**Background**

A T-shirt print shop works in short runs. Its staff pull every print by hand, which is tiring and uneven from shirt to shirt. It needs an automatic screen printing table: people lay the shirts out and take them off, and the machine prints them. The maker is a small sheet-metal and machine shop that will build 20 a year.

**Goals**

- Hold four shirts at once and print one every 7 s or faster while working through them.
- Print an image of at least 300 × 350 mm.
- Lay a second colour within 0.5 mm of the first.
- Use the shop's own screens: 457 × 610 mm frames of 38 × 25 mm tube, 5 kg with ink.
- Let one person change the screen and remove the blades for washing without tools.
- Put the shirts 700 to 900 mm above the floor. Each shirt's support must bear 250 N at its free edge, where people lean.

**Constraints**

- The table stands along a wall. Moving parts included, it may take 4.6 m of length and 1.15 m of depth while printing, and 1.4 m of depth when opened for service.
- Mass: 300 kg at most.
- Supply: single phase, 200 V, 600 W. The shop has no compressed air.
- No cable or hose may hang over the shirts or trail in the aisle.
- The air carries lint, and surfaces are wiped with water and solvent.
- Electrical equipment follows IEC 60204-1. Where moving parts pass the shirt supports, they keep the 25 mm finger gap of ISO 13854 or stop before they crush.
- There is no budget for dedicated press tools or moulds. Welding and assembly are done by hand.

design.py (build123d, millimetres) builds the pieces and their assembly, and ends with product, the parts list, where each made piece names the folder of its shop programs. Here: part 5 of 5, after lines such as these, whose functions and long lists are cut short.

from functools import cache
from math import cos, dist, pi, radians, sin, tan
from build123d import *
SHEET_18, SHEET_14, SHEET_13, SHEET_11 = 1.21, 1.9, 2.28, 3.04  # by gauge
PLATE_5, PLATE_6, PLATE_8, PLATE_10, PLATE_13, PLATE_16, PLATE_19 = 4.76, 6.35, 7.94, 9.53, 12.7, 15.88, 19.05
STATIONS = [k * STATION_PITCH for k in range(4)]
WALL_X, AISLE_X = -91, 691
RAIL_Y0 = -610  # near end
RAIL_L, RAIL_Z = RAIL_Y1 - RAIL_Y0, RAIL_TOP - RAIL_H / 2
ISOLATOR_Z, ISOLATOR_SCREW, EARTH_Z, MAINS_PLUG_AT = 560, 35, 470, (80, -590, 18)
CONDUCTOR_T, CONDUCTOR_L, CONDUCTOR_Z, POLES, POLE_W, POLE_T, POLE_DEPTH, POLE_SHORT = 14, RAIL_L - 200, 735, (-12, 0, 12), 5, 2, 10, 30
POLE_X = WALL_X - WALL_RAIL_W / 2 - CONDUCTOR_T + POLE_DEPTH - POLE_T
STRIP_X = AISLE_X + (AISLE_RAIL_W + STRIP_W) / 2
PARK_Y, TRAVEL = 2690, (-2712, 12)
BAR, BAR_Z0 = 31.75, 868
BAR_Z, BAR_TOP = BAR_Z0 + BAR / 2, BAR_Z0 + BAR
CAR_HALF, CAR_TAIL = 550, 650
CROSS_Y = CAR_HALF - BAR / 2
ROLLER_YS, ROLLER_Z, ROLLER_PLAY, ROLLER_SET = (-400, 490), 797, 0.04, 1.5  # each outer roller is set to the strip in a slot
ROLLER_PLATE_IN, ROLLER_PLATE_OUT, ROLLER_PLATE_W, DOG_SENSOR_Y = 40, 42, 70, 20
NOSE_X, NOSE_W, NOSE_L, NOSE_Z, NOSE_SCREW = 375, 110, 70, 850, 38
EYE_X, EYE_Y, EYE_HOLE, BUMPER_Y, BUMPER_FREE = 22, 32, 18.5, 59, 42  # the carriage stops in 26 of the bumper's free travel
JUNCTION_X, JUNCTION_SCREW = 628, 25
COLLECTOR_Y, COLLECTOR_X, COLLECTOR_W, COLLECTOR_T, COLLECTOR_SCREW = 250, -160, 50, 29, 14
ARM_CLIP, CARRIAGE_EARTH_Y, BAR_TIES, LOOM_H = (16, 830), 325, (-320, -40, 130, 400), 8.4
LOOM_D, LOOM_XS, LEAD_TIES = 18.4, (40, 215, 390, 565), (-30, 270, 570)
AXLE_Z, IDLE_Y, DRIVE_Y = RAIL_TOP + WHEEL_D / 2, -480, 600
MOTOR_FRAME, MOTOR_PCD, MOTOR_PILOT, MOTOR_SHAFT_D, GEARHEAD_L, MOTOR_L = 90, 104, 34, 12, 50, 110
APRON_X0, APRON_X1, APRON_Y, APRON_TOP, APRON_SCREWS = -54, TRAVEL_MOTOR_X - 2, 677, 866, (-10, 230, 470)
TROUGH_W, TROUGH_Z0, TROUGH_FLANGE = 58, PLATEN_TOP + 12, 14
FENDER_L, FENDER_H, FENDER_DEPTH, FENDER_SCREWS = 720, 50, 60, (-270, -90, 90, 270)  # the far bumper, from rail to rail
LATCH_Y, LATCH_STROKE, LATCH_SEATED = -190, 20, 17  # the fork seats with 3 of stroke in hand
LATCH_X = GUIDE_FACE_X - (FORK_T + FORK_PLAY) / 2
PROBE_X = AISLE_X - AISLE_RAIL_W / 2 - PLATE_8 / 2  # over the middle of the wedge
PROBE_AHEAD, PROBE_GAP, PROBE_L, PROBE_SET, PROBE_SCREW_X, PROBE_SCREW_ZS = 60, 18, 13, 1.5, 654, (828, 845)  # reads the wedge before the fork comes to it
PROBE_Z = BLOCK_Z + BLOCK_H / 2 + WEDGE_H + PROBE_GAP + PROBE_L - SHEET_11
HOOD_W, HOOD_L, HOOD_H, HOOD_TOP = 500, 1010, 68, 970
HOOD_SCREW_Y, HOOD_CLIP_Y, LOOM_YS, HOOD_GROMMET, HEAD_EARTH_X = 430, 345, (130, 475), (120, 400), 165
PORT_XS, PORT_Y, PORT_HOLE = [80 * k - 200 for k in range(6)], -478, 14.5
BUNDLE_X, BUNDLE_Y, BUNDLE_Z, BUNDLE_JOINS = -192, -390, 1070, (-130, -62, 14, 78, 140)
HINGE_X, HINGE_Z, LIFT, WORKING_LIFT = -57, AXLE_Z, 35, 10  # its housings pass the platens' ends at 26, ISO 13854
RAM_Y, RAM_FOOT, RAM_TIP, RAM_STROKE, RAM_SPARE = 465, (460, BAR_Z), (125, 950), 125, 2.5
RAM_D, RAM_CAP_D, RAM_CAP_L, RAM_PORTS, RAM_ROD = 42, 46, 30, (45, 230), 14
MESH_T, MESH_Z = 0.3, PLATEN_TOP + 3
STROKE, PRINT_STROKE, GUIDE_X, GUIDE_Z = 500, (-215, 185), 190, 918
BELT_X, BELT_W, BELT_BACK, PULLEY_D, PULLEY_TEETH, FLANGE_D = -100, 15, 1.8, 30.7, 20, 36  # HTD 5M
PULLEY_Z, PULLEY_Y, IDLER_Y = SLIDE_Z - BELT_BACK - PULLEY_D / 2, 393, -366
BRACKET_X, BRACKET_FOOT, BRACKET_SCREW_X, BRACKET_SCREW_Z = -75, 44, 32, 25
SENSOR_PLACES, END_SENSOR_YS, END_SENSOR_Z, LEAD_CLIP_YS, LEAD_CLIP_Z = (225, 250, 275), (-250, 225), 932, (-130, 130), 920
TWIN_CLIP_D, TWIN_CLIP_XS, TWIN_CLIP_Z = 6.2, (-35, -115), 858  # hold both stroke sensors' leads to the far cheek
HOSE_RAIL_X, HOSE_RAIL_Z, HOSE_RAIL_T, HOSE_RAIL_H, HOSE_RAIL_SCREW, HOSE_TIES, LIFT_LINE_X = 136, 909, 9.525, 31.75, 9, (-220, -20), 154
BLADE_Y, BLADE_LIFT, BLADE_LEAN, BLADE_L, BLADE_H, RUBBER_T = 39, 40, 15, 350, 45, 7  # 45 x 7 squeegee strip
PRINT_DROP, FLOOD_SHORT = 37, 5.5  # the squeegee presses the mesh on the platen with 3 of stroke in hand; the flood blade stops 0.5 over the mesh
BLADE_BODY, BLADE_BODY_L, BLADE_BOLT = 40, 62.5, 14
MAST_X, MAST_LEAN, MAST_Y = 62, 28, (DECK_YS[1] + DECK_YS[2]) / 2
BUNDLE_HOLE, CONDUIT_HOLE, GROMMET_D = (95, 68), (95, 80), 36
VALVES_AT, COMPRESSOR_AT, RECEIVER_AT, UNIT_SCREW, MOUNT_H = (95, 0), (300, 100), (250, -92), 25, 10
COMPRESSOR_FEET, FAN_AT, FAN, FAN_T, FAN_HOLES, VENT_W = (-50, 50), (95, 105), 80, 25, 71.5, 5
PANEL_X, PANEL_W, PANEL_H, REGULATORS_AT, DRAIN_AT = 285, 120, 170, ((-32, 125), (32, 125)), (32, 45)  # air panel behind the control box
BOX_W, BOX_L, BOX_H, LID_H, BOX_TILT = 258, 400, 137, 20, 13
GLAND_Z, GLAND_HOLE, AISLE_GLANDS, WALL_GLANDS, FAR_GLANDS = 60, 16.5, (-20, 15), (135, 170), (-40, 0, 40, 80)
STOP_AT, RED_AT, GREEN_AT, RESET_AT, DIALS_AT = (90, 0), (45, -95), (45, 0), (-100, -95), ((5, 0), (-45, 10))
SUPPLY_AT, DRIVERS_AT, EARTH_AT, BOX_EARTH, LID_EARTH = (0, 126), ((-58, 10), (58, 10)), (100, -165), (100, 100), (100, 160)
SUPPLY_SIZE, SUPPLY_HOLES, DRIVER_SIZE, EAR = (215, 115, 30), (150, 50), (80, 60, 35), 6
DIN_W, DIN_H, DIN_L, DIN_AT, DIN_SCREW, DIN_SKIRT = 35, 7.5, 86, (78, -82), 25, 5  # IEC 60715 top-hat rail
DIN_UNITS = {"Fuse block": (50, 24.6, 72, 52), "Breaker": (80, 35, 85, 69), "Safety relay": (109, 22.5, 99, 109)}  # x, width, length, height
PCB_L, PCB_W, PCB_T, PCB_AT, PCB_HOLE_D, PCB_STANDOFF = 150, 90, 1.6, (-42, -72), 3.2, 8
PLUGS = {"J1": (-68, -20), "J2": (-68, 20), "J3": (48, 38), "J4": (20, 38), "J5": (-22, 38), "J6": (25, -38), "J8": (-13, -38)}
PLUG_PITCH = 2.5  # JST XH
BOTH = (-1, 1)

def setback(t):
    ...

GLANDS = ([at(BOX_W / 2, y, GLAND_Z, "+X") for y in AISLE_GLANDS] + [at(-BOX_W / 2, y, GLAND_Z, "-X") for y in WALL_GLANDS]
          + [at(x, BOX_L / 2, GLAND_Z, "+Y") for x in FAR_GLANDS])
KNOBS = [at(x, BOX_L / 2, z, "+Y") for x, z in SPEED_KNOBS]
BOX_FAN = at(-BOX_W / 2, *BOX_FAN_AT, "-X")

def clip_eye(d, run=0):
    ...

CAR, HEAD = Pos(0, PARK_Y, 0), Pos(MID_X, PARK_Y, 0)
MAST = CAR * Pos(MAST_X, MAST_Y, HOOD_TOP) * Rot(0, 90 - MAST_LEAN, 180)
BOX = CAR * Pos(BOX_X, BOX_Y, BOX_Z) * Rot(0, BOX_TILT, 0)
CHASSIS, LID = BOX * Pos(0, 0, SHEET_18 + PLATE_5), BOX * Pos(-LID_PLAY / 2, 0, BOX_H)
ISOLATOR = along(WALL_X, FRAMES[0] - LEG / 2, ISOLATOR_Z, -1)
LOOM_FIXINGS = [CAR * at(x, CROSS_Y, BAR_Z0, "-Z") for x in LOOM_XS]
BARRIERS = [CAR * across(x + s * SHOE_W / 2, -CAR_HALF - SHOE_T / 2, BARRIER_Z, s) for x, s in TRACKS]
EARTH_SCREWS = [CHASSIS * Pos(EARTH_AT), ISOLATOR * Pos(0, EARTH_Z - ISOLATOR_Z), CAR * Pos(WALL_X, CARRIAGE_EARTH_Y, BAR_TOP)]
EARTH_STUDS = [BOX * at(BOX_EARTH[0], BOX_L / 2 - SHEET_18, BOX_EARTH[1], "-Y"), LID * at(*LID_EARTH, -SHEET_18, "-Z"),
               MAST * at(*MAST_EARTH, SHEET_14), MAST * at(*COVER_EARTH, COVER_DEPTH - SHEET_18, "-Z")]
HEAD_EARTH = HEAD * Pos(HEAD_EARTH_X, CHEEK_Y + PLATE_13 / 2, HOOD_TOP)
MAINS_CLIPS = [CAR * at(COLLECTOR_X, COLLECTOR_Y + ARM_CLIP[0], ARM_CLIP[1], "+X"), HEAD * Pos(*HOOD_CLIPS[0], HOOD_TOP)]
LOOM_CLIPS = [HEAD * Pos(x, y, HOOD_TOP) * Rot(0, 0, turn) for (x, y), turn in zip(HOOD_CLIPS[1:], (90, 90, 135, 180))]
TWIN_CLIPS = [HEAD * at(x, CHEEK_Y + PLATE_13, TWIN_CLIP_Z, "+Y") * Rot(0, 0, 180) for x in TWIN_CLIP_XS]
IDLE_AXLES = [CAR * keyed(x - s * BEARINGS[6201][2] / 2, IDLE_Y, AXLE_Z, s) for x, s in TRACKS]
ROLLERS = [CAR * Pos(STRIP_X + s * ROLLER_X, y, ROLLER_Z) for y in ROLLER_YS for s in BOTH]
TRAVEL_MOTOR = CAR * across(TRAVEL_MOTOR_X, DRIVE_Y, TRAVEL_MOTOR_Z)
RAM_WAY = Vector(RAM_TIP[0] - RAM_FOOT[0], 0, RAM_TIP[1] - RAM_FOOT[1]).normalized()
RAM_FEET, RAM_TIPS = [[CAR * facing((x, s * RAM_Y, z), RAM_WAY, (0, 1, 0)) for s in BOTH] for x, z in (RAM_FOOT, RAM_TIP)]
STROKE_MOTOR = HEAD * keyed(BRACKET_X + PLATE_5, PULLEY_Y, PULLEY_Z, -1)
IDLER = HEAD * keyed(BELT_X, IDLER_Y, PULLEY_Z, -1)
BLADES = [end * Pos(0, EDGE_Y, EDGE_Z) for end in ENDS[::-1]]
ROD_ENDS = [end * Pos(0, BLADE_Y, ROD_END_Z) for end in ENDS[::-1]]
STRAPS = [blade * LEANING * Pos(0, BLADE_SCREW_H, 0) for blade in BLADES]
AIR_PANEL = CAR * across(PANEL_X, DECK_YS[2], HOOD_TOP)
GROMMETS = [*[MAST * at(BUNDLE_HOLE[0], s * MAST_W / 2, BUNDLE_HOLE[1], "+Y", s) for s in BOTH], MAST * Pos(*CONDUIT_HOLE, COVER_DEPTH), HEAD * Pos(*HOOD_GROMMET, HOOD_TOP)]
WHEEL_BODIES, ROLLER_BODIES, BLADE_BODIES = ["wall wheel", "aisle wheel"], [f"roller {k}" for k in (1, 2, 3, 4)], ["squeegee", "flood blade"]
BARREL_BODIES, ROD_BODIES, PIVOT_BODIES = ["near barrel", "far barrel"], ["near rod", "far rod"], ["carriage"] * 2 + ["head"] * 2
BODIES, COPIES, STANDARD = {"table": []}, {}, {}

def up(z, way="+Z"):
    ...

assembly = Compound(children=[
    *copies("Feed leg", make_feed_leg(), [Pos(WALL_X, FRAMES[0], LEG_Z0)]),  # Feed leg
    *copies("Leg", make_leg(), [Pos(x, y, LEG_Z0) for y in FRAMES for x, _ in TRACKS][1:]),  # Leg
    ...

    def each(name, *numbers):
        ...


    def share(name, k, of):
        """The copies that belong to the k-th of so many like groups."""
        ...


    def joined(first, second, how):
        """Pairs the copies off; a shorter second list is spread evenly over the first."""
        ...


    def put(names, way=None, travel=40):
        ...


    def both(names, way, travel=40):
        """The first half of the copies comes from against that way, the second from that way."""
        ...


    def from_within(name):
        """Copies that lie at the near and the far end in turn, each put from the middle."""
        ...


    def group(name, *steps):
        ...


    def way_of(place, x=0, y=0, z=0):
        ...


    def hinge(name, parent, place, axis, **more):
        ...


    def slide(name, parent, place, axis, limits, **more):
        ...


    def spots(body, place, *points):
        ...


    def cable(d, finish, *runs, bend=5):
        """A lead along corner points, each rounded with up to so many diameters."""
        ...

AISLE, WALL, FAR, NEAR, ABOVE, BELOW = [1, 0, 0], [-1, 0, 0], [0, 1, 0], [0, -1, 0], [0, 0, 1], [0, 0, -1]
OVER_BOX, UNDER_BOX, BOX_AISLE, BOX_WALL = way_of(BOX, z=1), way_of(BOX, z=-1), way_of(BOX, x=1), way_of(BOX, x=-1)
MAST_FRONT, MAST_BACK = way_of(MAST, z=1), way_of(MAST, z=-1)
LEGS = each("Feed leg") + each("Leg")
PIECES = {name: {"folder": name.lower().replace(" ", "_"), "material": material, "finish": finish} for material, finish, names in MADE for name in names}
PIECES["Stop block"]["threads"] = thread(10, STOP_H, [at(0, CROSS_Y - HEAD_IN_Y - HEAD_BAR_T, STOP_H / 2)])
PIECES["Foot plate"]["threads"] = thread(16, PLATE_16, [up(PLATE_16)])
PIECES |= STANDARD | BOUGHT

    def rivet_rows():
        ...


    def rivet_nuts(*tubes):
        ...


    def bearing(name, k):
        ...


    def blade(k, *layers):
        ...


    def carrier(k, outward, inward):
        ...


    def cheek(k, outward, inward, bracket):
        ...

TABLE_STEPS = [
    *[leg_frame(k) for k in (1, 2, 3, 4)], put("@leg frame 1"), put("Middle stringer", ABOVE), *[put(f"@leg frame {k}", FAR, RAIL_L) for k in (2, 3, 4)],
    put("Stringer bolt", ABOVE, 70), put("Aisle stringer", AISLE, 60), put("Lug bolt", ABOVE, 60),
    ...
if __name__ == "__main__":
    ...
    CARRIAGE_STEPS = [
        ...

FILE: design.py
        *[group(f"idle wheel {k}", put(f"Idle hub-{k}"), put(f"Tyre-{k + 2}", way), put(bearing("Wheel bearing", k), way), put(f"Stub axle-{k}", way, 60),
                put(f"Axle spacer-{k}", back)) for k, way, back in ((1, WALL, AISLE), (2, AISLE, WALL))],
        group("axle", put("Cross shaft"), put("Key-2", ABOVE), put("Axle sprocket", AISLE, 80), *both(["@housing 1", "@housing 2"], AISLE, 60),
              *both(each("Wave spring", 1, 2), AISLE), put(each("Key", 1, 3), ABOVE),
              *both(["@drive wheel 1", "@drive wheel 2"], AISLE), *both(each("End washer", 1, 2), AISLE), *both(each("End screw", 1, 2), AISLE)),
        group("latch", put("Latch guide"), put(["Latch cylinder-1", "Latch rod-1"], ABOVE), put("Latch screw", ABOVE, 60), put("Latch fork", BELOW, 120),
              put("Wear plate", AISLE), put("Wear plate screw", AISLE), put("Sensor bracket", NEAR), put("Sensor bracket screw", NEAR), put("Stop sensor", ABOVE), put("Stop sensor nut", BELOW)),
        group("carriage frame", put("Wall bar"), put(["Near bar-1", "Far bar-1"], AISLE), put("Aisle bar", AISLE), put("Hinge stub", AISLE), put("Wheel hanger", BELOW),
              put("Roller plate", BELOW), put("Motor plate", FAR), put("Motor gusset", FAR), *from_within("Pivot boss"), *both(each("End shoe", 1, 3, 2, 4), FAR),
              *rivet_nuts("Wall bar-1", "Near bar-1", "Far bar-1")),
        group("apron", put("Apron"), put("Far bumper", FAR), put("Far bumper screw", NEAR)), group("trough", put("Shaft guard"), put("Shaft guard nut", BELOW, 60)),
        group("carriage", put("@carriage frame"), put(["Travel motor-1", "Travel motor shaft-1"], WALL, 60), put("Travel motor screw", AISLE, 25), put("Motor sprocket", AISLE, 22),
              put("@axle", BELOW, 100), *both(each("Housing bolt", 1, 2, 3, 4), AISLE, 60), put("Sprocket screw", FAR), {"put": ["Chain-1"], "in_place": "opened"},
              put("Chain guard", FAR, 120), put("Guard screw", AISLE), *both(["@idle wheel 1", "@idle wheel 2"], AISLE), *both("Axle nut", WALL),
              put("Roller post", BELOW), *[put(bearing("Side roller", k), BELOW) for k in (1, 2, 3, 4)], put("Roller screw", BELOW, 80), put("Outer roller screw", BELOW, 90), put("Roller nut", ABOVE),
              put("@apron", FAR, 150), put("Apron screw", FAR), put("@trough", BELOW, 80), put("Shaft guard screw", ABOVE), put(share("Loom clip", 2, 2), BELOW), put("Loom screw", BELOW),
              put("@latch", WALL), put("Guide screw", AISLE, 60),
              *both(each("Wiper", 1, 3, 2, 4), FAR), *both(each("Wiper screw", 1, 3, 2, 4), FAR), put("Nose bracket", NEAR), put("Nose screw", NEAR),
              *both(["Beam sender-1", "Beam receiver-1"], WALL), *both("Barrier screw", WALL),
              put("Station sensor", ABOVE), put("Sensor nut", BELOW), put("Bumper", BELOW), put("Bumper screw", ABOVE), put("Dog sensor", ABOVE),
              put("Junction box", ABOVE), put("Junction screw", ABOVE), put("Earth terminal-3", ABOVE), put("Frame earth screw-2", ABOVE), {"put": each("Bar tie") + each("Lead tie"), "in_place": "tied"}),
        put("@carriage", ABOVE, 150), put("Hook", AISLE, 60), put("Hook screw", AISLE),
        put(["Conductor rail-1", "Collector-1", *each("Conductor"), *each("Collector shoe")], WALL), put("Conductor screw", WALL),  # the rail may go on before the carriage
        group("collector arm", put("Collector arm"), put("Cable clamp-1", AISLE), put("Clip screw-1", AISLE), put("Clip nut", WALL)),
        put("@collector arm", WALL, 100), put("Collector arm screw", ABOVE), put("Collector screw", WALL),
    ]
    HEAD_STEPS = [
        blade(1, "Squeegee"), blade(2, "Flood blade", "Flood packing"), carrier(1, FAR, NEAR), carrier(2, NEAR, FAR),
        group("slide", put("Slide plate"), put("Bushing block", BELOW), put("Bushing screw", ABOVE), put("Cylinder bridge", ABOVE), put("Bridge screw", ABOVE),
              put("@carrier 1", BELOW), put("@carrier 2", BELOW), put("Blade post screw", ABOVE), put("Blade cylinder screw", ABOVE)),
        group("idler", put("Idler"), put(bearing("Idler bearing", 1), WALL), put("Idler screw", WALL, 60), put("Idler spacer", AISLE, 50), put("Idler washer-1", AISLE)),
        *[group(f"ledge {k}", put(f"Screen ledge-{k}"), put(f"Ledge nut-{k}", way)) for k, way in ((1, FAR), (2, NEAR))],
        group("near cheek", *cheek(1, NEAR, FAR, "Idler bracket"), put("@idler", WALL), put("Idler washer-2", AISLE), put("Idler nut", AISLE), put("Tension nut", FAR),
              put("Tension screw", FAR, 70), put("Hose rail", FAR), put(each("Hose rail screw", 1, 2), NEAR)),
        group("far cheek", *cheek(2, FAR, NEAR, "Motor bracket"), put("Twin lead clip", FAR), put(each("Clip screw", 9, 10), FAR), put(["Stroke motor-1", "Stroke motor shaft-1"], AISLE, 60), put("Stroke motor screw", WALL), put("Pulley", WALL), put("Pulley screw", FAR)),
        group("screen", put("Screen side-1"), *both("Screen end", FAR), put("Screen side-2", AISLE), put("Screen mesh", BELOW)),
        group("sensor bar", put("Side bar-1"), put("Stroke sensor", AISLE), put("Stroke sensor screw", AISLE), put("Lead clip", AISLE), put(each("Clip screw", 3, 4), AISLE)),
        group("head", put("@slide"), put("Guide shaft", NEAR, 400), put("@near cheek", NEAR, 700), put("@far cheek", FAR), put(each("Hose rail screw", 3, 4), FAR),
              {"put": each("Hose tie"), "in_place": "tied"}, *both(each("End washer", 5, 6, 7, 8), FAR),
              *both(each("End screw", 5, 6, 7, 8), FAR), {"put": ["Belt-1"], "in_place": "threaded"}, {"put": ["Belt grip-1"], "path": [[0, -120, 0], [45, 0, 0], [0, 0, 100]]}, put("Grip screw", BELOW, 130),
              *both(["Idler guard-1", "Pulley guard-1"], FAR, 120), *both("Nip guard screw", FAR),
              *both(["@sensor bar", "Side bar-2"], AISLE), put("End bar", ABOVE, 80), *both("Frame screw", AISLE),
              put("Deck bar", ABOVE), *both("Deck screw", AISLE), *both("Stop block", FAR), *both("Stop block screw", FAR, 70), put("Height nut", ABOVE), put("Height screw", ABOVE, 60),
              *both("Skirt spacer", AISLE),
              *[step for k in (1, 2) for step in (put(f"@blade {k}", AISLE, 450), put([f"Jaw plunger-{k}", f"Blade hand screw-{k}"], way_of(STRAPS[k - 1], z=-1)))], put("@screen", AISLE, 520),
              put("Hinge shaft", NEAR, 800), *both(["@housing 3", "@housing 4"], FAR), put("Hinge wave spring", FAR), *both(each("End washer", 3, 4), FAR), *both(each("End screw", 3, 4), FAR)),
        {"put": ["@head"], "path": [[50, 0, 0], [0, 0, 200]]}, *both(each("Housing bolt", 5, 6, 7, 8), FAR, 55), put("Hinge set screw", WALL),
        *[group(f"ram {k}", put([f"Lift barrel-{k}", f"Lift rod-{k}"]), put(each("Pivot bush", k, k + 2), way)) for k, way in ((1, NEAR), (2, FAR))],
        put("@ram 1", ABOVE, 150), put("@ram 2", ABOVE, 150),
        *from_within("Pivot washer"), *[{"put": each("Pivot screw")[k::2], "path": [[0, -60 * s, 0], [0, 0, 200]]} for k, s in enumerate(BOTH)],
    ]
    COVER_STEPS = [
        group("hood", put("Hood"), put("Bulkhead elbow", ABOVE), put("Bulkhead nut", BELOW), put("Grommet-2", ABOVE)),
        put("@hood", ABOVE, 100), *[put(name, ABOVE) for name in ("Hood screw", "Hose post stud", "Hose post", "Hose ring", "Cable clamp-2", share("Loom clip", 1, 2))],
        put(each("Clip screw", 2, 5, 6, 7, 8), ABOVE), *both("Skirt screw", AISLE), put("Earth terminal-8", ABOVE), put("Frame earth screw-3", ABOVE),
        group("compressor", put("Compressor"), put("Rubber mount", MAST_BACK)),
        group("mast", put("Mast"), *both("Cover nut", FAR), *both("Mast grommet", NEAR), put("Fan", MAST_FRONT, 120), put("Fan screw", MAST_BACK), put("Fan nut", MAST_FRONT, 100),
              put("Earth stud-3", MAST_BACK), *[put(name, MAST_FRONT, 120) for name in ("Earth terminal-6", "Earth nut-3", "Valve block", "@compressor", "Receiver")],
              put("Air unit screw", MAST_BACK), put("Mount screw", MAST_BACK)),
        put("@mast", ABOVE), put("Mast clamp", ABOVE), put("Mast screw", ABOVE),
        group("blue cover", put("Blue cover"), put("Grommet-1", MAST_FRONT), put("Earth stud-4", MAST_FRONT), put("Earth terminal-7", MAST_BACK), put("Earth nut-4", MAST_BACK)),
        put("@blue cover", MAST_FRONT, 150), *both("Cover screw", NEAR),
        group("air panel", put("Air panel"), put(["Regulator-1", "Squeegee regulator-1", "Drain cock-1"], AISLE), put("Regulator screw", WALL), put("Drain cock nut", WALL)),
        put("@air panel", ABOVE), put("Air panel screw", ABOVE),
        *[group(f"stand {k}", put(f"Box stand-{k}"), put(share("Stand nut", k, 2), UNDER_BOX)) for k in (1, 2)],
        put("@stand 1", ABOVE), put("@stand 2", ABOVE), put("Stand screw", ABOVE),
        group("box", put("Control box"), put("Lid nut", BOX_WALL), put("Lid stud", BOX_AISLE), put("Earth stud-1", FAR)),
        group("chassis", put("Chassis"), put("Standoff", OVER_BOX), put("Controller board", OVER_BOX), put("Board screw", OVER_BOX),
              *[put(name, OVER_BOX, 100) for name in ("Power supply", "Motor driver", "Driver screw", "DIN rail", "DIN rail screw", *DIN_UNITS, "Earth terminal-1", "Earth screw")],
              put("Supply screw", UNDER_BOX)),
        put("@box", OVER_BOX), put("@chassis", OVER_BOX, 150), put("Box screw", OVER_BOX, 150), put("Earth terminal-4", NEAR), put("Earth nut-1", NEAR),
        *both(each("Gland", 1, 2, 3, 4), BOX_WALL), put(each("Gland", 5, 6, 7, 8), FAR), *both(each("Gland nut", 1, 2, 3, 4), BOX_AISLE, 15), put(each("Gland nut", 5, 6, 7, 8), NEAR, 15),
        put("Box fan", OVER_BOX, 130), put("Fan filter", BOX_WALL, 20), put("Box fan screw", BOX_WALL, 20), put("Speed knob", FAR, 50), put("Speed knob nut", NEAR, 50),
        group("lid", put("Box lid"), put("Earth stud-2", OVER_BOX), put("Earth terminal-5", UNDER_BOX), put("Earth nut-2", UNDER_BOX),
              *[put(name, OVER_BOX, 60) for name in ("Emergency stop", "Halt button", "Start button", "Reset button", "Mode switch", "Pass switch")],
              put("Control nut", UNDER_BOX, 60)),
        {"put": ["@lid"], "turn": {"at": (BOX * Pos(-BOX_W / 2, 0, BOX_H - setback(SHEET_18))).position, "axis": NEAR, "angle": 4.3}, "path": [way_of(BOX, x=-6), way_of(BOX, z=60)]},
        put("Lid screw", BOX_AISLE),
    ]

    TUBE, CORD, WIRE, EARTH = "white plastic", "black rubber", "blue plastic", "green plastic"
    BUNDLE_IN = (HEAD.inverse() * GROMMETS[1]).position

    def hood_line(k):
        """From its bulkhead elbow into the bundle, and on to the valves."""
        x, lane, tier = PORT_XS[k], 8.2 * (k // 2 - 1), 8.2 * (k % 2 - 0.5)
        y, z = BUNDLE_Y + lane, BUNDLE_Z + tier
        return cable(8, TUBE, spots("head", HEAD, (x, PORT_Y, HOOD_TOP + 8), (x, PORT_Y, HOOD_TOP + 35), *[(BUNDLE_JOINS[k - 1], y, z)] * (k > 0), (BUNDLE_X + lane, y, z),
                                    (BUNDLE_X + lane, -195, z), (BUNDLE_IN.X + lane, -125, BUNDLE_IN.Z + tier), (BUNDLE_IN.X + lane, MAST_Y - 46, BUNDLE_IN.Z + tier)))

    def elbow(k):
        return spots("head", HEAD, (PORT_XS[k], PORT_Y + 5, HOOD_TOP - 10.5), (PORT_XS[k], PORT_Y + 45, HOOD_TOP - 10.5))

    def blade_line(k):
        """One core of a ribbon tube that stands on edge: tied to the hose rail up to mid-stroke, then a rolling loop."""
        x, y, z = HOSE_RAIL_X - HOSE_RAIL_T / 2 - 3.1, BOTH[k % 2] * (BLADE_Y - BLADE_BOLT), HOSE_RAIL_Z + 6.1 * (k - 1.5)
        return cable(6, TUBE, elbow(k + 2), spots("head", HEAD, (108, -370, z), (108, -300, z), (x, -260, z), (x, 180, z), (85, 180, z)), spots("slide", HEAD, (85, y, z), (BLADE_BODY / 2, y, z)), bend=3.5)

    def ram_port(k, x, run):
        return spots(BARREL_BODIES[k], RAM_FEET[k], *[(x, -29, -BOTH[k] * z) for z in run])

    def lift_lines(k):
        """Working air, or pilot air for the check valves: from its elbow to a tee, and from there to both cylinders, each in a loop that the full lift takes up."""
        port, z, x = RAM_PORTS[0] + 6 - 12 * k, HOSE_RAIL_Z + 3.1 - 6.2 * k, HOSE_RAIL_X + HOSE_RAIL_T / 2 + 3.1
        tee, low = (LIFT_LINE_X, -350, z), 858 - 14 * k

        def loop(n):
            s = BOTH[n]
            return spots("head", HEAD, (LIFT_LINE_X, s * 372, z), (110, s * 372, low), (-150, s * 372, low)) + spots("carriage", HEAD, (-150, s * 440, low)) + ram_port(n, port, (42, 6))

        return [cable(6, TUBE, elbow(k), spots("head", HEAD, (PORT_XS[k] + 30, -410, z - 26), (120, -410, z - 26), (120, -350, z), tee)),
                cable(6, TUBE, spots("head", HEAD, tee), loop(0)),
                cable(6, TUBE, spots("head", HEAD, tee, (LIFT_LINE_X, -305, z), (x, -270, z), (x, 270, z), (LIFT_LINE_X, 305, z)), loop(1))]

    def clipped(body, place, d, *runs):
        return spots(body, place, *[clip_eye(d, run) for run in runs])

    def past_motor(k):
        """Under the stroke motor's bracket: one sensor lead above the other in both clips on the far cheek."""
        first, last = [clip * Pos(0, BOTH[k] * TWIN_CLIP_D / 4, 0) for clip in TWIN_CLIPS]
        return spots("head", HEAD, (100, 338, 878 + 4 * k)) + clipped("head", first, TWIN_CLIP_D, -30) + clipped("head", last, TWIN_CLIP_D, 10)

    def in_loom(body, place, lane, *runs):
        """Two cables side by side in a clip, and a tube above and below them."""
        aside, rise = ((-4.1, 0), (4.1, 0), (0, -5.9), (0, 5.9))[lane]
        return clipped(body, place * Pos(0, aside, rise), LOOM_D, *runs)

    def past_hinge(lane):
        """Crosses beside the hinge, where the lift asks for no slack, and runs in clips under the far bar."""
        return [*in_loom("head", LOOM_CLIPS[3], lane, -40, 60), *spots("carriage", CAR, (-56 + 9 * lane, 465, 935), (-56 + 9 * lane, 490, 870)),
                *in_loom("carriage", LOOM_FIXINGS[0], lane, -50), *in_loom("carriage", LOOM_FIXINGS[-1], lane, 45)]

    def over_hood(lane):
        return [*in_loom("head", LOOM_CLIPS[0], lane, -45), *in_loom("head", LOOM_CLIPS[1], lane, 30), *in_loom("head", LOOM_CLIPS[2], lane, -28, 28), *past_hinge(lane)]

    def out_of_mast(i, j):
        """One of six tubes through the mast's far grommet."""
        x, z = BUNDLE_HOLE[0] + 7 * i, BUNDLE_HOLE[1] + 3.5 * j
        return spots("head", MAST, (x, -120, z), (x, -205 - 7 * i, z))

    def from_valves(i, j):
        return spots("head", MAST, (BUNDLE_HOLE[0] + 7 * i, -46, BUNDLE_HOLE[1] + 3.5 * j)) + out_of_mast(i, j)[1:]

    def latch_line(k):
        x = 682 + 7 * k
        return cable(6, TUBE, from_valves(-1, BOTH[k]), spots("head", CAR, (160, 400 + 7 * k, 1020)), past_hinge(2 + k),
                     spots("carriage", CAR, (645, 482 + 7 * k, 906), (x, 450, 903), (x, -60, 903), (LATCH_X, -120, 908 + 22 * k), (LATCH_X, LATCH_Y + 25, 908 + 22 * k)))

    def port(k, side, *runs):
        """Into a regulator on the air panel, from its near or its far side."""
        x, y = REGULATORS_AT[k]
        return spots("head", AIR_PANEL, *[(x + side * (20 + run), y, 30) for run in runs])

    def gland(k, inside=25, outside=60):
        return spots("head", BOX * GLANDS[k], (0, 0, -inside), (0, 0, outside))

    def on_supply(dx):
        return (SUPPLY_AT[0] + dx, SUPPLY_AT[1] - 45, SUPPLY_SIZE[2])

    def on_driver(k, dx, dy):
        return (DRIVERS_AT[k][0] + dx, DRIVERS_AT[k][1] + dy, DRIVER_SIZE[2])

    def shoulder(name, end, dx=0):
        x, _, length, height = DIN_UNITS[name]
        return (x + dx, DIN_AT[1] + end * (length / 2 - 6), DIN_H + 2 * height / 3)

    def lug(body, place, rise=22):
        return spots(body, place, (-11, 0, 5), (-11, 0, rise))

    def plug(name, dx=0, dy=0):
        return (PCB_AT[0] + PLUGS[name][0] + dx, PCB_AT[1] + PLUGS[name][1] + dy, PCB_STANDOFF + PCB_T)

    def terminal(point, height):
        return spots("head", CHASSIS, point, (*point[:2], height))

    def jumper(d, start, end, height, finish=WIRE):
        return cable(d, finish, terminal(start, height), terminal(end, height)[::-1])

    def control_leads(place, *ends):
        """One wire from each terminal of a panel control, with a bight that lets the lid be laid aside."""
        x, y, step = place[0] - 7, place[1], 14 / (len(ends) - 1)
        return [cable(1.6, WIRE, spots("head", LID, (x + k * step, y, -42), (x + k * step, y, -52), (0.8 * x + k * step, 110, -52), (0.8 * x + k * step, 110, -66)),
                      terminal(end, max(end[2] + 8, 64))[::-1]) for k, end in enumerate(ends)]

    def panel_pins(*pins):
        return [plug("J6", PLUG_PITCH * (pin - 5.5)) for pin in pins]

    def sensor_lead(k, *points):
        x = JUNCTION_X + 4.5 * (k - 3.5)
        return cable(4, "light grey plastic", spots("carriage", CAR, (x, -CROSS_Y, BAR_TOP + 16), (x, -CROSS_Y, BAR_TOP + 34), *points))

    # Supply rails
    #   200 V AC, 3.5 A, 9 while the compressor starts unloaded (live, neutral, earth): plug, isolator with fuse and 30 mA breaker, conductor rail, collector,
    #     three-core cable, breaker; from there the power supply, and compressor and mast fan by a three-core cable.
    #     Table, carriage, hood with head frame, mast, blue cover, chassis, box and lid each have an earth lead of their own.
    #   24 V DC, 8 A (8.5 at peak) of the supply's 14.6, in two-core leads. Fuses: 2 A for board, box fan and safety relay; and, each ahead of one of the relay's
    #     8 A contacts, 1 A for the valves, 5 A for the travel driver and 7.5 A for the stroke driver.
    #     The emergency stop, both bumpers and the light beam open the relay. Only the blue reset button closes it again, and the board then waits for Start.
    #   5 V, 0.1 A from the regulator on the controller board.
    #   Air: compressor (on at 7.5 bar, off at 10), receiver with its drain cock, upright filter regulator, valve block. 7 bar raises the head, 4 bar works latch and
    #     flood blade, and the squeegee has its own regulator. A print takes 2.2 l and 6 s: 22 of the compressor's 32 l/min while a row is printed.
    #     No air drives the head down. Its 176 N m sink against the back-pressure valve's 2.5 bar, which leaves 130 N at the screen's aisle edge. The squeegee's air vents that
    #     valve once the head is down, and in hand mode to bring it from its service height. Without power the check valves carry the head, so that a hand lifts it; blades and latch rise.
    # Loads and inputs
    #   Travel motor (3 A, 5 A peak), its Hall sensors and its brake (0.3 A, released while the latch seats): aisle-side driver, ten-core cable through the first aisle gland.
    #   Stroke motor (6.5 A, the limit set on its driver; 2 A while it floods during travel) and its Hall sensors: wall-side driver, eight-core cable through the hood's grommet.
    #     Two knobs on the box's far wall set its print and its flood speed. Each stroke sensor switches ahead of its end, and the board counts the rest in Hall pulses.
    #   Five valve coils (42 mA each): board plug J2, fed from the safety relay.
    #   Stroke sensors and lift reed switches (down, and up at 10 degrees): board plug J5, through a gland with a three-hole seal and the hood's grommet.
    #   Station, stop and dog sensors and latch reed switch: junction box, twelve-core cable, board plug J4; the loop of bumpers and light beam runs in that cable to the safety relay.
    #   Start and halt buttons, mode and pass switches: board plug J6. Reset button: safety relay; its lamp: board plug J8. Inputs, pulses and alarms of both drivers: board plug J3.
    SHEATH_START, SHEATH_END, LOOP_BRANCH = (COLLECTOR_X + 12, COLLECTOR_Y + 62, CONDUCTOR_Z), (72, 20, 68), (50, AISLE_GLANDS[1], 54)
    MAINS_BRANCH, COMPRESSOR_LEAD = (30, -125, 72), (200, 82, 80)
    CABLES = [
        *[hood_line(k) for k in range(6)], *[blade_line(k) for k in range(4)], *lift_lines(0), *lift_lines(1), latch_line(0), latch_line(1),  # tees and spiral wrap left off
        cable(6, "stainless steel", spots("head", MAST, (355, -10, 55), (345, -48, 54))),  # braided PTFE hose for the compressor's hot air
        cable(6, TUBE, spots("head", MAST, (375, -92, 54), (402, -92, 54), (402, -137, 85), (102, -137, 71.5)), out_of_mast(1, 1)[1:], spots("head", AIR_PANEL, (85, 150, -30), (-92, 150, -30)), port(0, -1, 40, 0)),
        cable(6, TUBE, spots("head", MAST, (131, -92, 16.5), (102, -92, 8)), out_of_mast(1, -1), spots("head", AIR_PANEL, (85, DRAIN_AT[1], -60), (*DRAIN_AT, -50), (*DRAIN_AT, -13))),
        cable(6, TUBE, port(0, 1, 0), port(1, -1, 0)),
        cable(6, TUBE, from_valves(0, 1), spots("head", AIR_PANEL, (75, 195, -30), (0, 195, 30)), port(0, 1, 12)),
        cable(6, TUBE, from_valves(0, -1), port(1, 1, 40, 0)),
        *[cable(4, CORD, spots("table", ISOLATOR, (-22, 82, 30 + z / 2), (-22, 120, 30 + z / 2)),
                spots("table", Pos(POLE_X, RAIL_Y0 + (RAIL_L - CONDUCTOR_L) / 2, CONDUCTOR_Z + z), (0, -76 - z / 2, 0), (0, POLE_SHORT, 0))) for z in POLES],
        *[cable(2, CORD, spots("carriage", CAR, *[(COLLECTOR_X + COLLECTOR_T + 1.5, COLLECTOR_Y + y, CONDUCTOR_Z + z) for y in (35, 46)], SHEATH_START)) for z in POLES],
        cable(2, EARTH, spots("carriage", CAR, *[(COLLECTOR_X + COLLECTOR_T + 1.5, COLLECTOR_Y + 5 * s, CONDUCTOR_Z + POLES[-1]) for s in BOTH])),
        cable(8, CORD, spots("table", ISOLATOR, (0, -82, 30), (0, -400, 34)), spots("table", Pos(MAINS_PLUG_AT), (-90, 0, 0), (0, 0, 0))),
        cable(8, CORD, spots("carriage", CAR, SHEATH_START, (-150, 350, CONDUCTOR_Z), (-152, 340, 785)), clipped("carriage", MAINS_CLIPS[0], 8, 40, -30),
              spots("carriage", CAR, (-150, 292, 906), (-60, 292, 906)), spots("head", CAR, (-10, 340, 915)), clipped("head", MAINS_CLIPS[1], 8, -45, 320),
              gland(4, 30)[::-1], spots("head", CHASSIS, (SHEATH_END[0], 110, SHEATH_END[2]), SHEATH_END)),
        *[cable(2.5, CORD, spots("head", CHASSIS, SHEATH_END), terminal(shoulder("Breaker", 1, 9 * s), 70)[::-1]) for s in BOTH],
        *[jumper(2.5, shoulder("Breaker", -1, 9 * s), on_supply(60 + 5 * s), 84, CORD) for s in BOTH],
        cable(3, EARTH, spots("table", ISOLATOR, (-22, -60, 20), (-22, EARTH_Z - ISOLATOR_Z, 20), (-11, EARTH_Z - ISOLATOR_Z, 5))),
        cable(3, EARTH, spots("carriage", CAR, SHEATH_START, (-140, CARRIAGE_EARTH_Y, 800), (-125, CARRIAGE_EARTH_Y, 903), (WALL_X - 16, CARRIAGE_EARTH_Y, 903))),
        cable(3, EARTH, spots("head", CHASSIS, SHEATH_END, (124.5, -15, 72), (124.5, -150, 40)), lug("head", EARTH_SCREWS[0])[::-1]),
        cable(3, EARTH, lug("head", EARTH_SCREWS[0]), spots("head", CHASSIS, (124.5, -145, 22), (124.5, 90, 22), (SUPPLY_SIZE[0] / 2, 110, 22))),
        cable(3, EARTH, lug("head", EARTH_SCREWS[0], 85), spots("head", CHASSIS, (124.5, -145, 85), (124.5, 130, 85)), lug("head", EARTH_STUDS[0])[::-1]),
        cable(3, EARTH, lug("head", EARTH_STUDS[0]), spots("head", CHASSIS, (70, 145, 100), (0, 125, 105)), lug("head", EARTH_STUDS[1])[::-1]),

        cable(4, EARTH, lug("head", EARTH_STUDS[0], 40), gland(7, 40, 40), spots("head", HEAD, (HEAD_EARTH_X + 15, 280, HOOD_TOP + 40)), lug("head", HEAD_EARTH)[::-1]),
        cable(3, EARTH, spots("head", CHASSIS, MAINS_BRANCH), lug("head", EARTH_SCREWS[0], 72)[::-1]),
        cable(3, EARTH, spots("head", MAST, COMPRESSOR_LEAD, (175, 60, 60)), lug("head", EARTH_STUDS[2])[::-1]),
        cable(3, EARTH, lug("head", EARTH_STUDS[2]), spots("head", MAST, (330, 20, 25), (330, 10, 70)), lug("head", EARTH_STUDS[3])[::-1]),
        cable(8, TUBE, terminal(on_driver(1, -25, -25), 62), spots("head", CHASSIS, (90, AISLE_GLANDS[0], 54)), gland(0, 10, 75), spots("head", CAR, (665, -130, 1010), (655, -40, 1000)), over_hood(0),
              spots("carriage", CAR, (620, 485, 885), (600, 490, 935), (600, DRIVE_Y - MOTOR_FRAME / 2, 935))),
        cable(8, TUBE, terminal(plug("J4"), 54), spots("head", CHASSIS, (0, *LOOP_BRANCH[1:])), gland(1, 10, 55), spots("head", CAR, (615, -80, 1000)), over_hood(1),
              spots("carriage", CAR, (655, 500, 908), (700, 470, 904), (700, -470, 904), (JUNCTION_X + 10, -470, 908), (JUNCTION_X + 10, 13 - CROSS_Y, 908))),
        cable(3, WIRE, spots("head", CHASSIS, LOOP_BRANCH, (70, -25, 86)), terminal(shoulder("Safety relay", 1, -9), 92)[::-1]),
        cable(8, CORD, spots("head", CHASSIS, (-40, 30, 35), (-20, 55, 54), (0, 100, 54)), gland(5, 10),
              spots("head", HEAD, (HOOD_GROMMET[0] - 6, HOOD_GROMMET[1], 1040), (HOOD_GROMMET[0] - 6, HOOD_GROMMET[1], PULLEY_Z), (BRACKET_X + PLATE_5 + MOTOR_L, HOOD_GROMMET[1], PULLEY_Z))),
        *[cable(3, CORD, terminal(plug("J5", 4 * k - 4), 48), spots("head", BOX * GLANDS[6], (3.1 * k - 3.1, 0, -40), (3.1 * k - 3.1, 0, 60)),
                spots("head", HEAD, (HOOD_GROMMET[0] + 3.1 * k + 3, HOOD_GROMMET[1], 1040), (HOOD_GROMMET[0] + 3.1 * k + 3, HOOD_GROMMET[1], (900, 904, 868)[k])), tail) for k, tail in enumerate((
                    past_motor(0) + spots("head", HEAD, (-200, 365, 868), (-200, 350, 887), (-200, 300, 887), (-224, 200, 910.4), (-224, -180, 910.4), (-224, -215, END_SENSOR_Z), (-224, END_SENSOR_YS[0] + 16, END_SENSOR_Z)),
                    past_motor(1) + spots("head", HEAD, (-208, 378, 872), (-208, 350, 887), (-208, 305, 887), (-224, 275, 890), (-224, 275, END_SENSOR_Z), (-224, END_SENSOR_YS[1] + 16, END_SENSOR_Z)),
                    spots("head", HEAD, (-130, 392, 868)) + spots("carriage", HEAD, (-130, 424, 868)) + spots("far barrel", RAM_FEET[1], (80, -28, -45), (80, 0, -45), (80, 0, -RAM_D / 2))))],
        cable(8, TUBE, terminal(plug("J2"), 54), spots("head", CHASSIS, (-70, 80, 54)), gland(2, 55, 50), spots("head", GROMMETS[2], (0, 5, 30), (0, 5, -8)), spots("head", MAST, (VALVES_AT[0], 46, 60))),
        *[cable(2.5, CORD, terminal(shoulder("Breaker", -1, 9 * s), 88), spots("head", CHASSIS, MAINS_BRANCH)) for s in BOTH],
        cable(8, TUBE, spots("head", CHASSIS, MAINS_BRANCH, (20, -60, 66), (-50, 70, 66)), gland(3, 75, 50), spots("head", GROMMETS[2], (0, -5, 30), (0, -5, -22)), spots("head", MAST, COMPRESSOR_LEAD)),
        *[cable(1.6, WIRE, spots("head", MAST, (FAN_AT[0] + FAN / 2, y, 20), (175, y + 4, 30), (COMPRESSOR_AT[0] - 100, y, 50))) for y in (124, 134)],
        sensor_lead(0, (580, -560, 915), (NOSE_X - EYE_X, -CAR_HALF - EYE_Y, 925), (NOSE_X - EYE_X, -CAR_HALF - EYE_Y, 901)),
        sensor_lead(1, (590, -565, 910), (NOSE_X + EYE_X, -CAR_HALF - EYE_Y, 918), (NOSE_X + EYE_X, -CAR_HALF - EYE_Y, 901)),
        sensor_lead(2, (610, -560, 905), (560, -553, 885), (455, -553, 885), (455, -CAR_HALF - BUMPER_Y, 840), (NOSE_X + NOSE_W / 2, -CAR_HALF - BUMPER_Y, 840)),
        sensor_lead(3, (628, -490, 925), (660, -420, 890), (640, -260, 890), (640, -130, 902), (677.5, -70, 902), (677.5, 655, 902), (650, APRON_Y + 12, 890), (650, APRON_Y + 12, TROUGH_Z0 + FENDER_H)),
        *[cable(4, CORD, spots("carriage", CAR, (JUNCTION_X - 10 + 5 * k, 13 - CROSS_Y, 908), (JUNCTION_X - 10 + 5 * k, -500, 908), (JUNCTION_X - 10 + 5 * k, -500, BAR_Z0 - 2.1),
                               *[(x, -CROSS_Y, BAR_Z0 - 2.1) for x in run]), spots("carriage", place, (0, 35, 12), (0, 5.5, 12))) for k, (place, run) in enumerate(zip(BARRIERS, ((600, -50), (645,))))],
        sensor_lead(4, (634, -490, 925), (682, -400, 902), (682, -305, 902), (660, -280, 906), (PROBE_X, LATCH_Y - PROBE_AHEAD, 860), (PROBE_X, LATCH_Y - PROBE_AHEAD, PROBE_Z + SHEET_11 + 28)),
        sensor_lead(5, (642, -490, 925), (688, -400, 902), (688, -280, 902), (LATCH_X, -245, 918), (LATCH_X, LATCH_Y - 25, 918)),
        sensor_lead(6, (STRIP_X, ROLLER_YS[0] + DOG_SENSOR_Y, 918), (STRIP_X, ROLLER_YS[0] + DOG_SENSOR_Y, 896)),
        sensor_lead(7, (690, -490, 925), (694, -440, 902), (694, 440, 902), (STRIP_X, ROLLER_YS[1] + DOG_SENSOR_Y, 925), (STRIP_X, ROLLER_YS[1] + DOG_SENSOR_Y, 896)),
        jumper(6, on_supply(20), shoulder("Fuse block", 1), 78), jumper(3, shoulder("Fuse block", -1, -8), plug("J1"), 60),
        *[jumper(3, shoulder("Fuse block", -1, 6 * k - 9), shoulder("Safety relay", -1, 3 * k - 9), 92 + 4 * k) for k in range(4)], jumper(3, shoulder("Safety relay", -1, 6), plug("J2", 0, -7.5), 86),
        *[cable(1.6, WIRE, terminal(shoulder("Fuse block", -1, s - 9), 64), spots("head", BOX * BOX_FAN, (0, -FAN / 2 - 25, 3 * s - 14), (0, -FAN / 2, 3 * s - 14))) for s in BOTH],
        *[cable(1.6, WIRE, spots("head", BOX * knob, (x, 0, -42), (x, 0, -60)), terminal(on_driver(0, 24 * k - 12 + x, 22), 70)[::-1]) for k, knob in enumerate(KNOBS) for x in (-6, 0, 6)],
        jumper(4, shoulder("Safety relay", 1, -6), on_driver(0, 30, -28), 94), jumper(4, shoulder("Safety relay", 1, -3), on_driver(1, 10, -10), 94),
        jumper(3, plug("J3", -6), on_driver(0, 35, -10), 46), jumper(3, plug("J3", 6), on_driver(1, -30, -10), 46),
        *control_leads(STOP_AT, *[shoulder("Safety relay", 1, 3 * k) for k in range(4)]),
        *control_leads(RESET_AT, *[plug("J8", s * 1.5 * PLUG_PITCH) for s in BOTH], *[shoulder("Safety relay", 1, 3 + 1.5 * s) for s in BOTH]),
        *control_leads(GREEN_AT, *panel_pins(1, 2)), *control_leads(RED_AT, *panel_pins(3, 4)),
        *control_leads(DIALS_AT[0], *panel_pins(5, 6, 7)), *control_leads(DIALS_AT[1], *panel_pins(8, 9, 10)),
    ]

    product = {
        "name": "Travelling automatic screen printer on a T-shirt line table",
        "yearly": 20,
        "pieces": PIECES,
        "bodies": BODIES,
        "joins": [
            *[join for tie in ("Upper tie", "Lower tie") for join in joined(LEGS, each(tie), "weld") + joined(each("Post"), each(tie), "weld")],  # MIG fillets
            *joined(each("Cap plate"), LEGS, "weld"), *joined(each("Foot plate"), LEGS, "weld"), *joined(each("Stringer lug"), LEGS[1::2], "weld"),
            *joined(each("Buffer plate"), ["Wall rail-1", "Aisle rail-1"], "weld"), *joined(each("Platen seat"), each("Platen arm"), "weld"),
            *[[cross, side, "weld"] for cross in ("Near bar-1", "Far bar-1") for side in ("Wall bar-1", "Aisle bar-1")],
            *joined(each("End shoe"), ["Wall bar-1", "Aisle bar-1"], "weld"), *joined(each("Wheel hanger"), ["Wall bar-1", "Aisle bar-1"], "weld"),
            *joined(each("Hinge stub"), each("Wall bar"), "weld"), *joined(each("Roller plate"), each("Aisle bar"), "weld"),
            *joined(each("Pivot boss"), ["Near bar-1", "Far bar-1"], "weld"),
            ["Motor plate-1", "Far bar-1", "weld"], ["Motor gusset-1", "Motor plate-1", "weld"], ["Motor gusset-1", "Far bar-1", "weld"],
            *[[end, side, "weld"] for end in each("Screen end") for side in each("Screen side")],  # TIG mitres
            *joined(each("Screen end") + each("Screen side"), each("Screen mesh"), "glue"),
            *joined(each("Levelling stud"), each("Platen backing"), "press"), *joined(each("Cover nut"), each("Mast"), "press"),
            *joined(each("Stand nut"), each("Box stand"), "press"), *joined(each("Lid nut") + each("Lid stud"), each("Control box"), "press"),
            *joined(each("Ledge nut"), each("Screen ledge"), "press"), *joined(each("Earth stud"), ["Control box-1", "Box lid-1", "Mast-1", "Blue cover-1"], "press"),
            *joined(each("Shaft guard nut"), each("Shaft guard"), "press"),
            *[[nut, owner, "crimp"] for owner, nuts, _ in rivet_rows() for nut in nuts],  # upset behind the tube's wall
            *joined(each("Beam end cap"), 2 * each("Beam"), "press"), *joined(each("Stringer end cap"), 2 * ["Middle stringer-1", "Aisle stringer-1"], "press"),
            *joined(each("Arm end cap"), each("Platen arm"), "press"),
            *joined(each("Bar tie"), each("Aisle bar"), "tie"), *joined(each("Hose tie"), each("Hose rail"), "tie"), *joined(each("Lead tie"), each("Near bar"), "tie"),
            *[[f"{name}-1", "DIN rail-1", "snap"] for name in DIN_UNITS],
            *joined(each("Tyre"), each("Drive hub") + each("Idle hub"), "glue"),  # retaining compound under the steel band
            *joined(each("Shaft bearing outer"), each("Bearing housing") + each("Near hinge housing") + each("Far hinge housing"), "press"), *joined(each("Wheel bearing outer"), each("Idle hub"), "press"),
            ["Idler bearing outer-1", "Idler-1", "press"],
        ],
        "joints": [
            slide("travel", "table", HEAD * up(AXLE_Z), FAR, TRAVEL, moves="carriage"),
            hinge("lift", "carriage", CAR * Pos(HINGE_X, 0, HINGE_Z), NEAR, moves="head", range=[0, LIFT]),
            slide("stroke", "head", HEAD * up(GUIDE_Z), FAR, [-STROKE / 2, STROKE / 2], moves="slide"),
            *[slide(body, "slide", place, BELOW, [0, BLADE_LIFT]) for body, place in zip(BLADE_BODIES, ROD_ENDS)],
            slide("latch", "carriage", CAR * Pos(LATCH_X, LATCH_Y, BAR_TOP), BELOW, [0, LATCH_STROKE]),
            hinge("axle", "carriage", HEAD * Pos(0, DRIVE_Y, AXLE_Z), AISLE),
            hinge("travel motor", "carriage", TRAVEL_MOTOR, AISLE),
            *[hinge(body, "carriage", place, AISLE) for body, place in zip(WHEEL_BODIES, IDLE_AXLES)],
            *[hinge(body, "carriage", place, ABOVE) for body, place in zip(ROLLER_BODIES, ROLLERS)],  # each turns only while it touches the strip
            *[hinge(body, "carriage", place, FAR) for body, place in zip(BARREL_BODIES, RAM_FEET)],
            *[slide(rod, barrel, place, RAM_WAY, [-RAM_SPARE, RAM_STROKE - RAM_SPARE]) for rod, barrel, place in zip(ROD_BODIES, BARREL_BODIES, RAM_TIPS)],  # their end is the head's upper stop
            hinge("pulley", "head", STROKE_MOTOR, AISLE),
            hinge("idler", "head", IDLER, AISLE),
        ],
        "loops": [{"between": [rod, "head"], "at": place.position, "axis": FAR} for rod, place in zip(ROD_BODIES, RAM_TIPS)],
        "couples": [
            {"follows": "axle", "drive": "travel", "between": ["Tyre-2", "Aisle rail-1"], "friction": True},
            {"follows": "travel motor", "drive": "axle", "between": ["Motor sprocket-1", "Axle sprocket-1"], "belt": "Chain-1"},
            {"follows": "wall wheel", "drive": "travel", "between": ["Tyre-3", "Wall rail-1"], "friction": True},
            {"follows": "aisle wheel", "drive": "travel", "between": ["Tyre-4", "Aisle rail-1"], "friction": True},
            {"follows": "pulley", "drive": "stroke", "between": ["Pulley-1", "Belt grip-1"], "belt": "Belt-1", "ratio": -360 / (5 * PULLEY_TEETH)},
            {"follows": "idler", "drive": "pulley", "between": ["Idler-1", "Pulley-1"], "belt": "Belt-1"},
        ],
        "bends": [["Screen mesh-1", "Squeegee-1"]],
        "stops": [
            {"joint": "travel", "at": TRAVEL[0], "between": ["End shoe-3", "End buffer-3"]},
            {"joint": "travel", "at": TRAVEL[1], "between": ["End shoe-4", "End buffer-4"]},
            {"joint": "lift", "at": 0, "between": ["Height screw-1", "Near bar-1"]},
            *[{"joint": "stroke", "at": s * STROKE / 2, "between": ["Slide plate-1", name]} for s, name in zip(BOTH, each("Stroke buffer"))],
        ],
        "drives": [
            {"joint": "travel", "by": ["Travel motor-1", "Travel motor shaft-1"], "rated": 140, "peak": 210, "speed": 250, "brake": True},  # 0.16 N m x 50 at the 80 wheel, less losses
            {"joint": "lift", "by": ["Lift barrel-1", "Lift rod-1"], "rated": 275, "peak": 275, "speed": 15, "brake": True},  # both cylinders at 7 bar on an arm of 158; pilot check valves stand as the brake
            {"joint": "stroke", "by": ["Stroke motor-1", "Stroke motor shaft-1"], "rated": 215, "peak": 215, "speed": 500},  # 0.38 N m x 10 at the pulley, less losses; the driver's 6.5 A limit allows no more
            *[{"joint": body, "by": [f"Blade cylinder-{k}", f"Blade rod-{k}"], "rated": 196, "peak": 196, "speed": 200} for k, body in enumerate(BLADE_BODIES, 1)],
            {"joint": "latch", "by": ["Latch cylinder-1", "Latch rod-1"], "rated": 126, "peak": 126, "speed": 100},
        ],
        "tools": [{"on": "Squeegee-1", "at": BLADES[0].position, "payload_kg": 0}, {"on": "Screen mesh-1", "at": (HEAD * up(MESH_Z)).position, "payload_kg": 5}],
        "cables": CABLES,
        "order": TABLE_STEPS + CARRIAGE_STEPS + HEAD_STEPS + COVER_STEPS,
        "show": [
            {"move": {"lift": WORKING_LIFT, "flood blade": BLADE_LIFT}, "seconds": 0.7},
            *[step for y, seconds in ((STATIONS[3], 4.2), (STATIONS[2], 2.5)) for step in (
                {"move": {"travel": y - PARK_Y, "stroke": PRINT_STROKE[1]}, "seconds": seconds},
                {"move": {"latch": LATCH_SEATED, "flood blade": 0}, "seconds": 0.2},
                {"move": {"lift": 0}, "seconds": 1.2},
                {"move": {"squeegee": PRINT_DROP}, "seconds": 0.2},
                {"move": {"stroke": PRINT_STROKE[0]}, "seconds": 1},
                {"move": {"squeegee": 0, "lift": WORKING_LIFT}, "seconds": 0.7},
                {"move": {"latch": 0, "flood blade": BLADE_LIFT}, "seconds": 0.2})],
        ],
        "carries": [{"on": ["Platen-3"], "newtons": 250}],
        "spec": {"grams": 260000, "volts": 200, "watts": 600},
    }
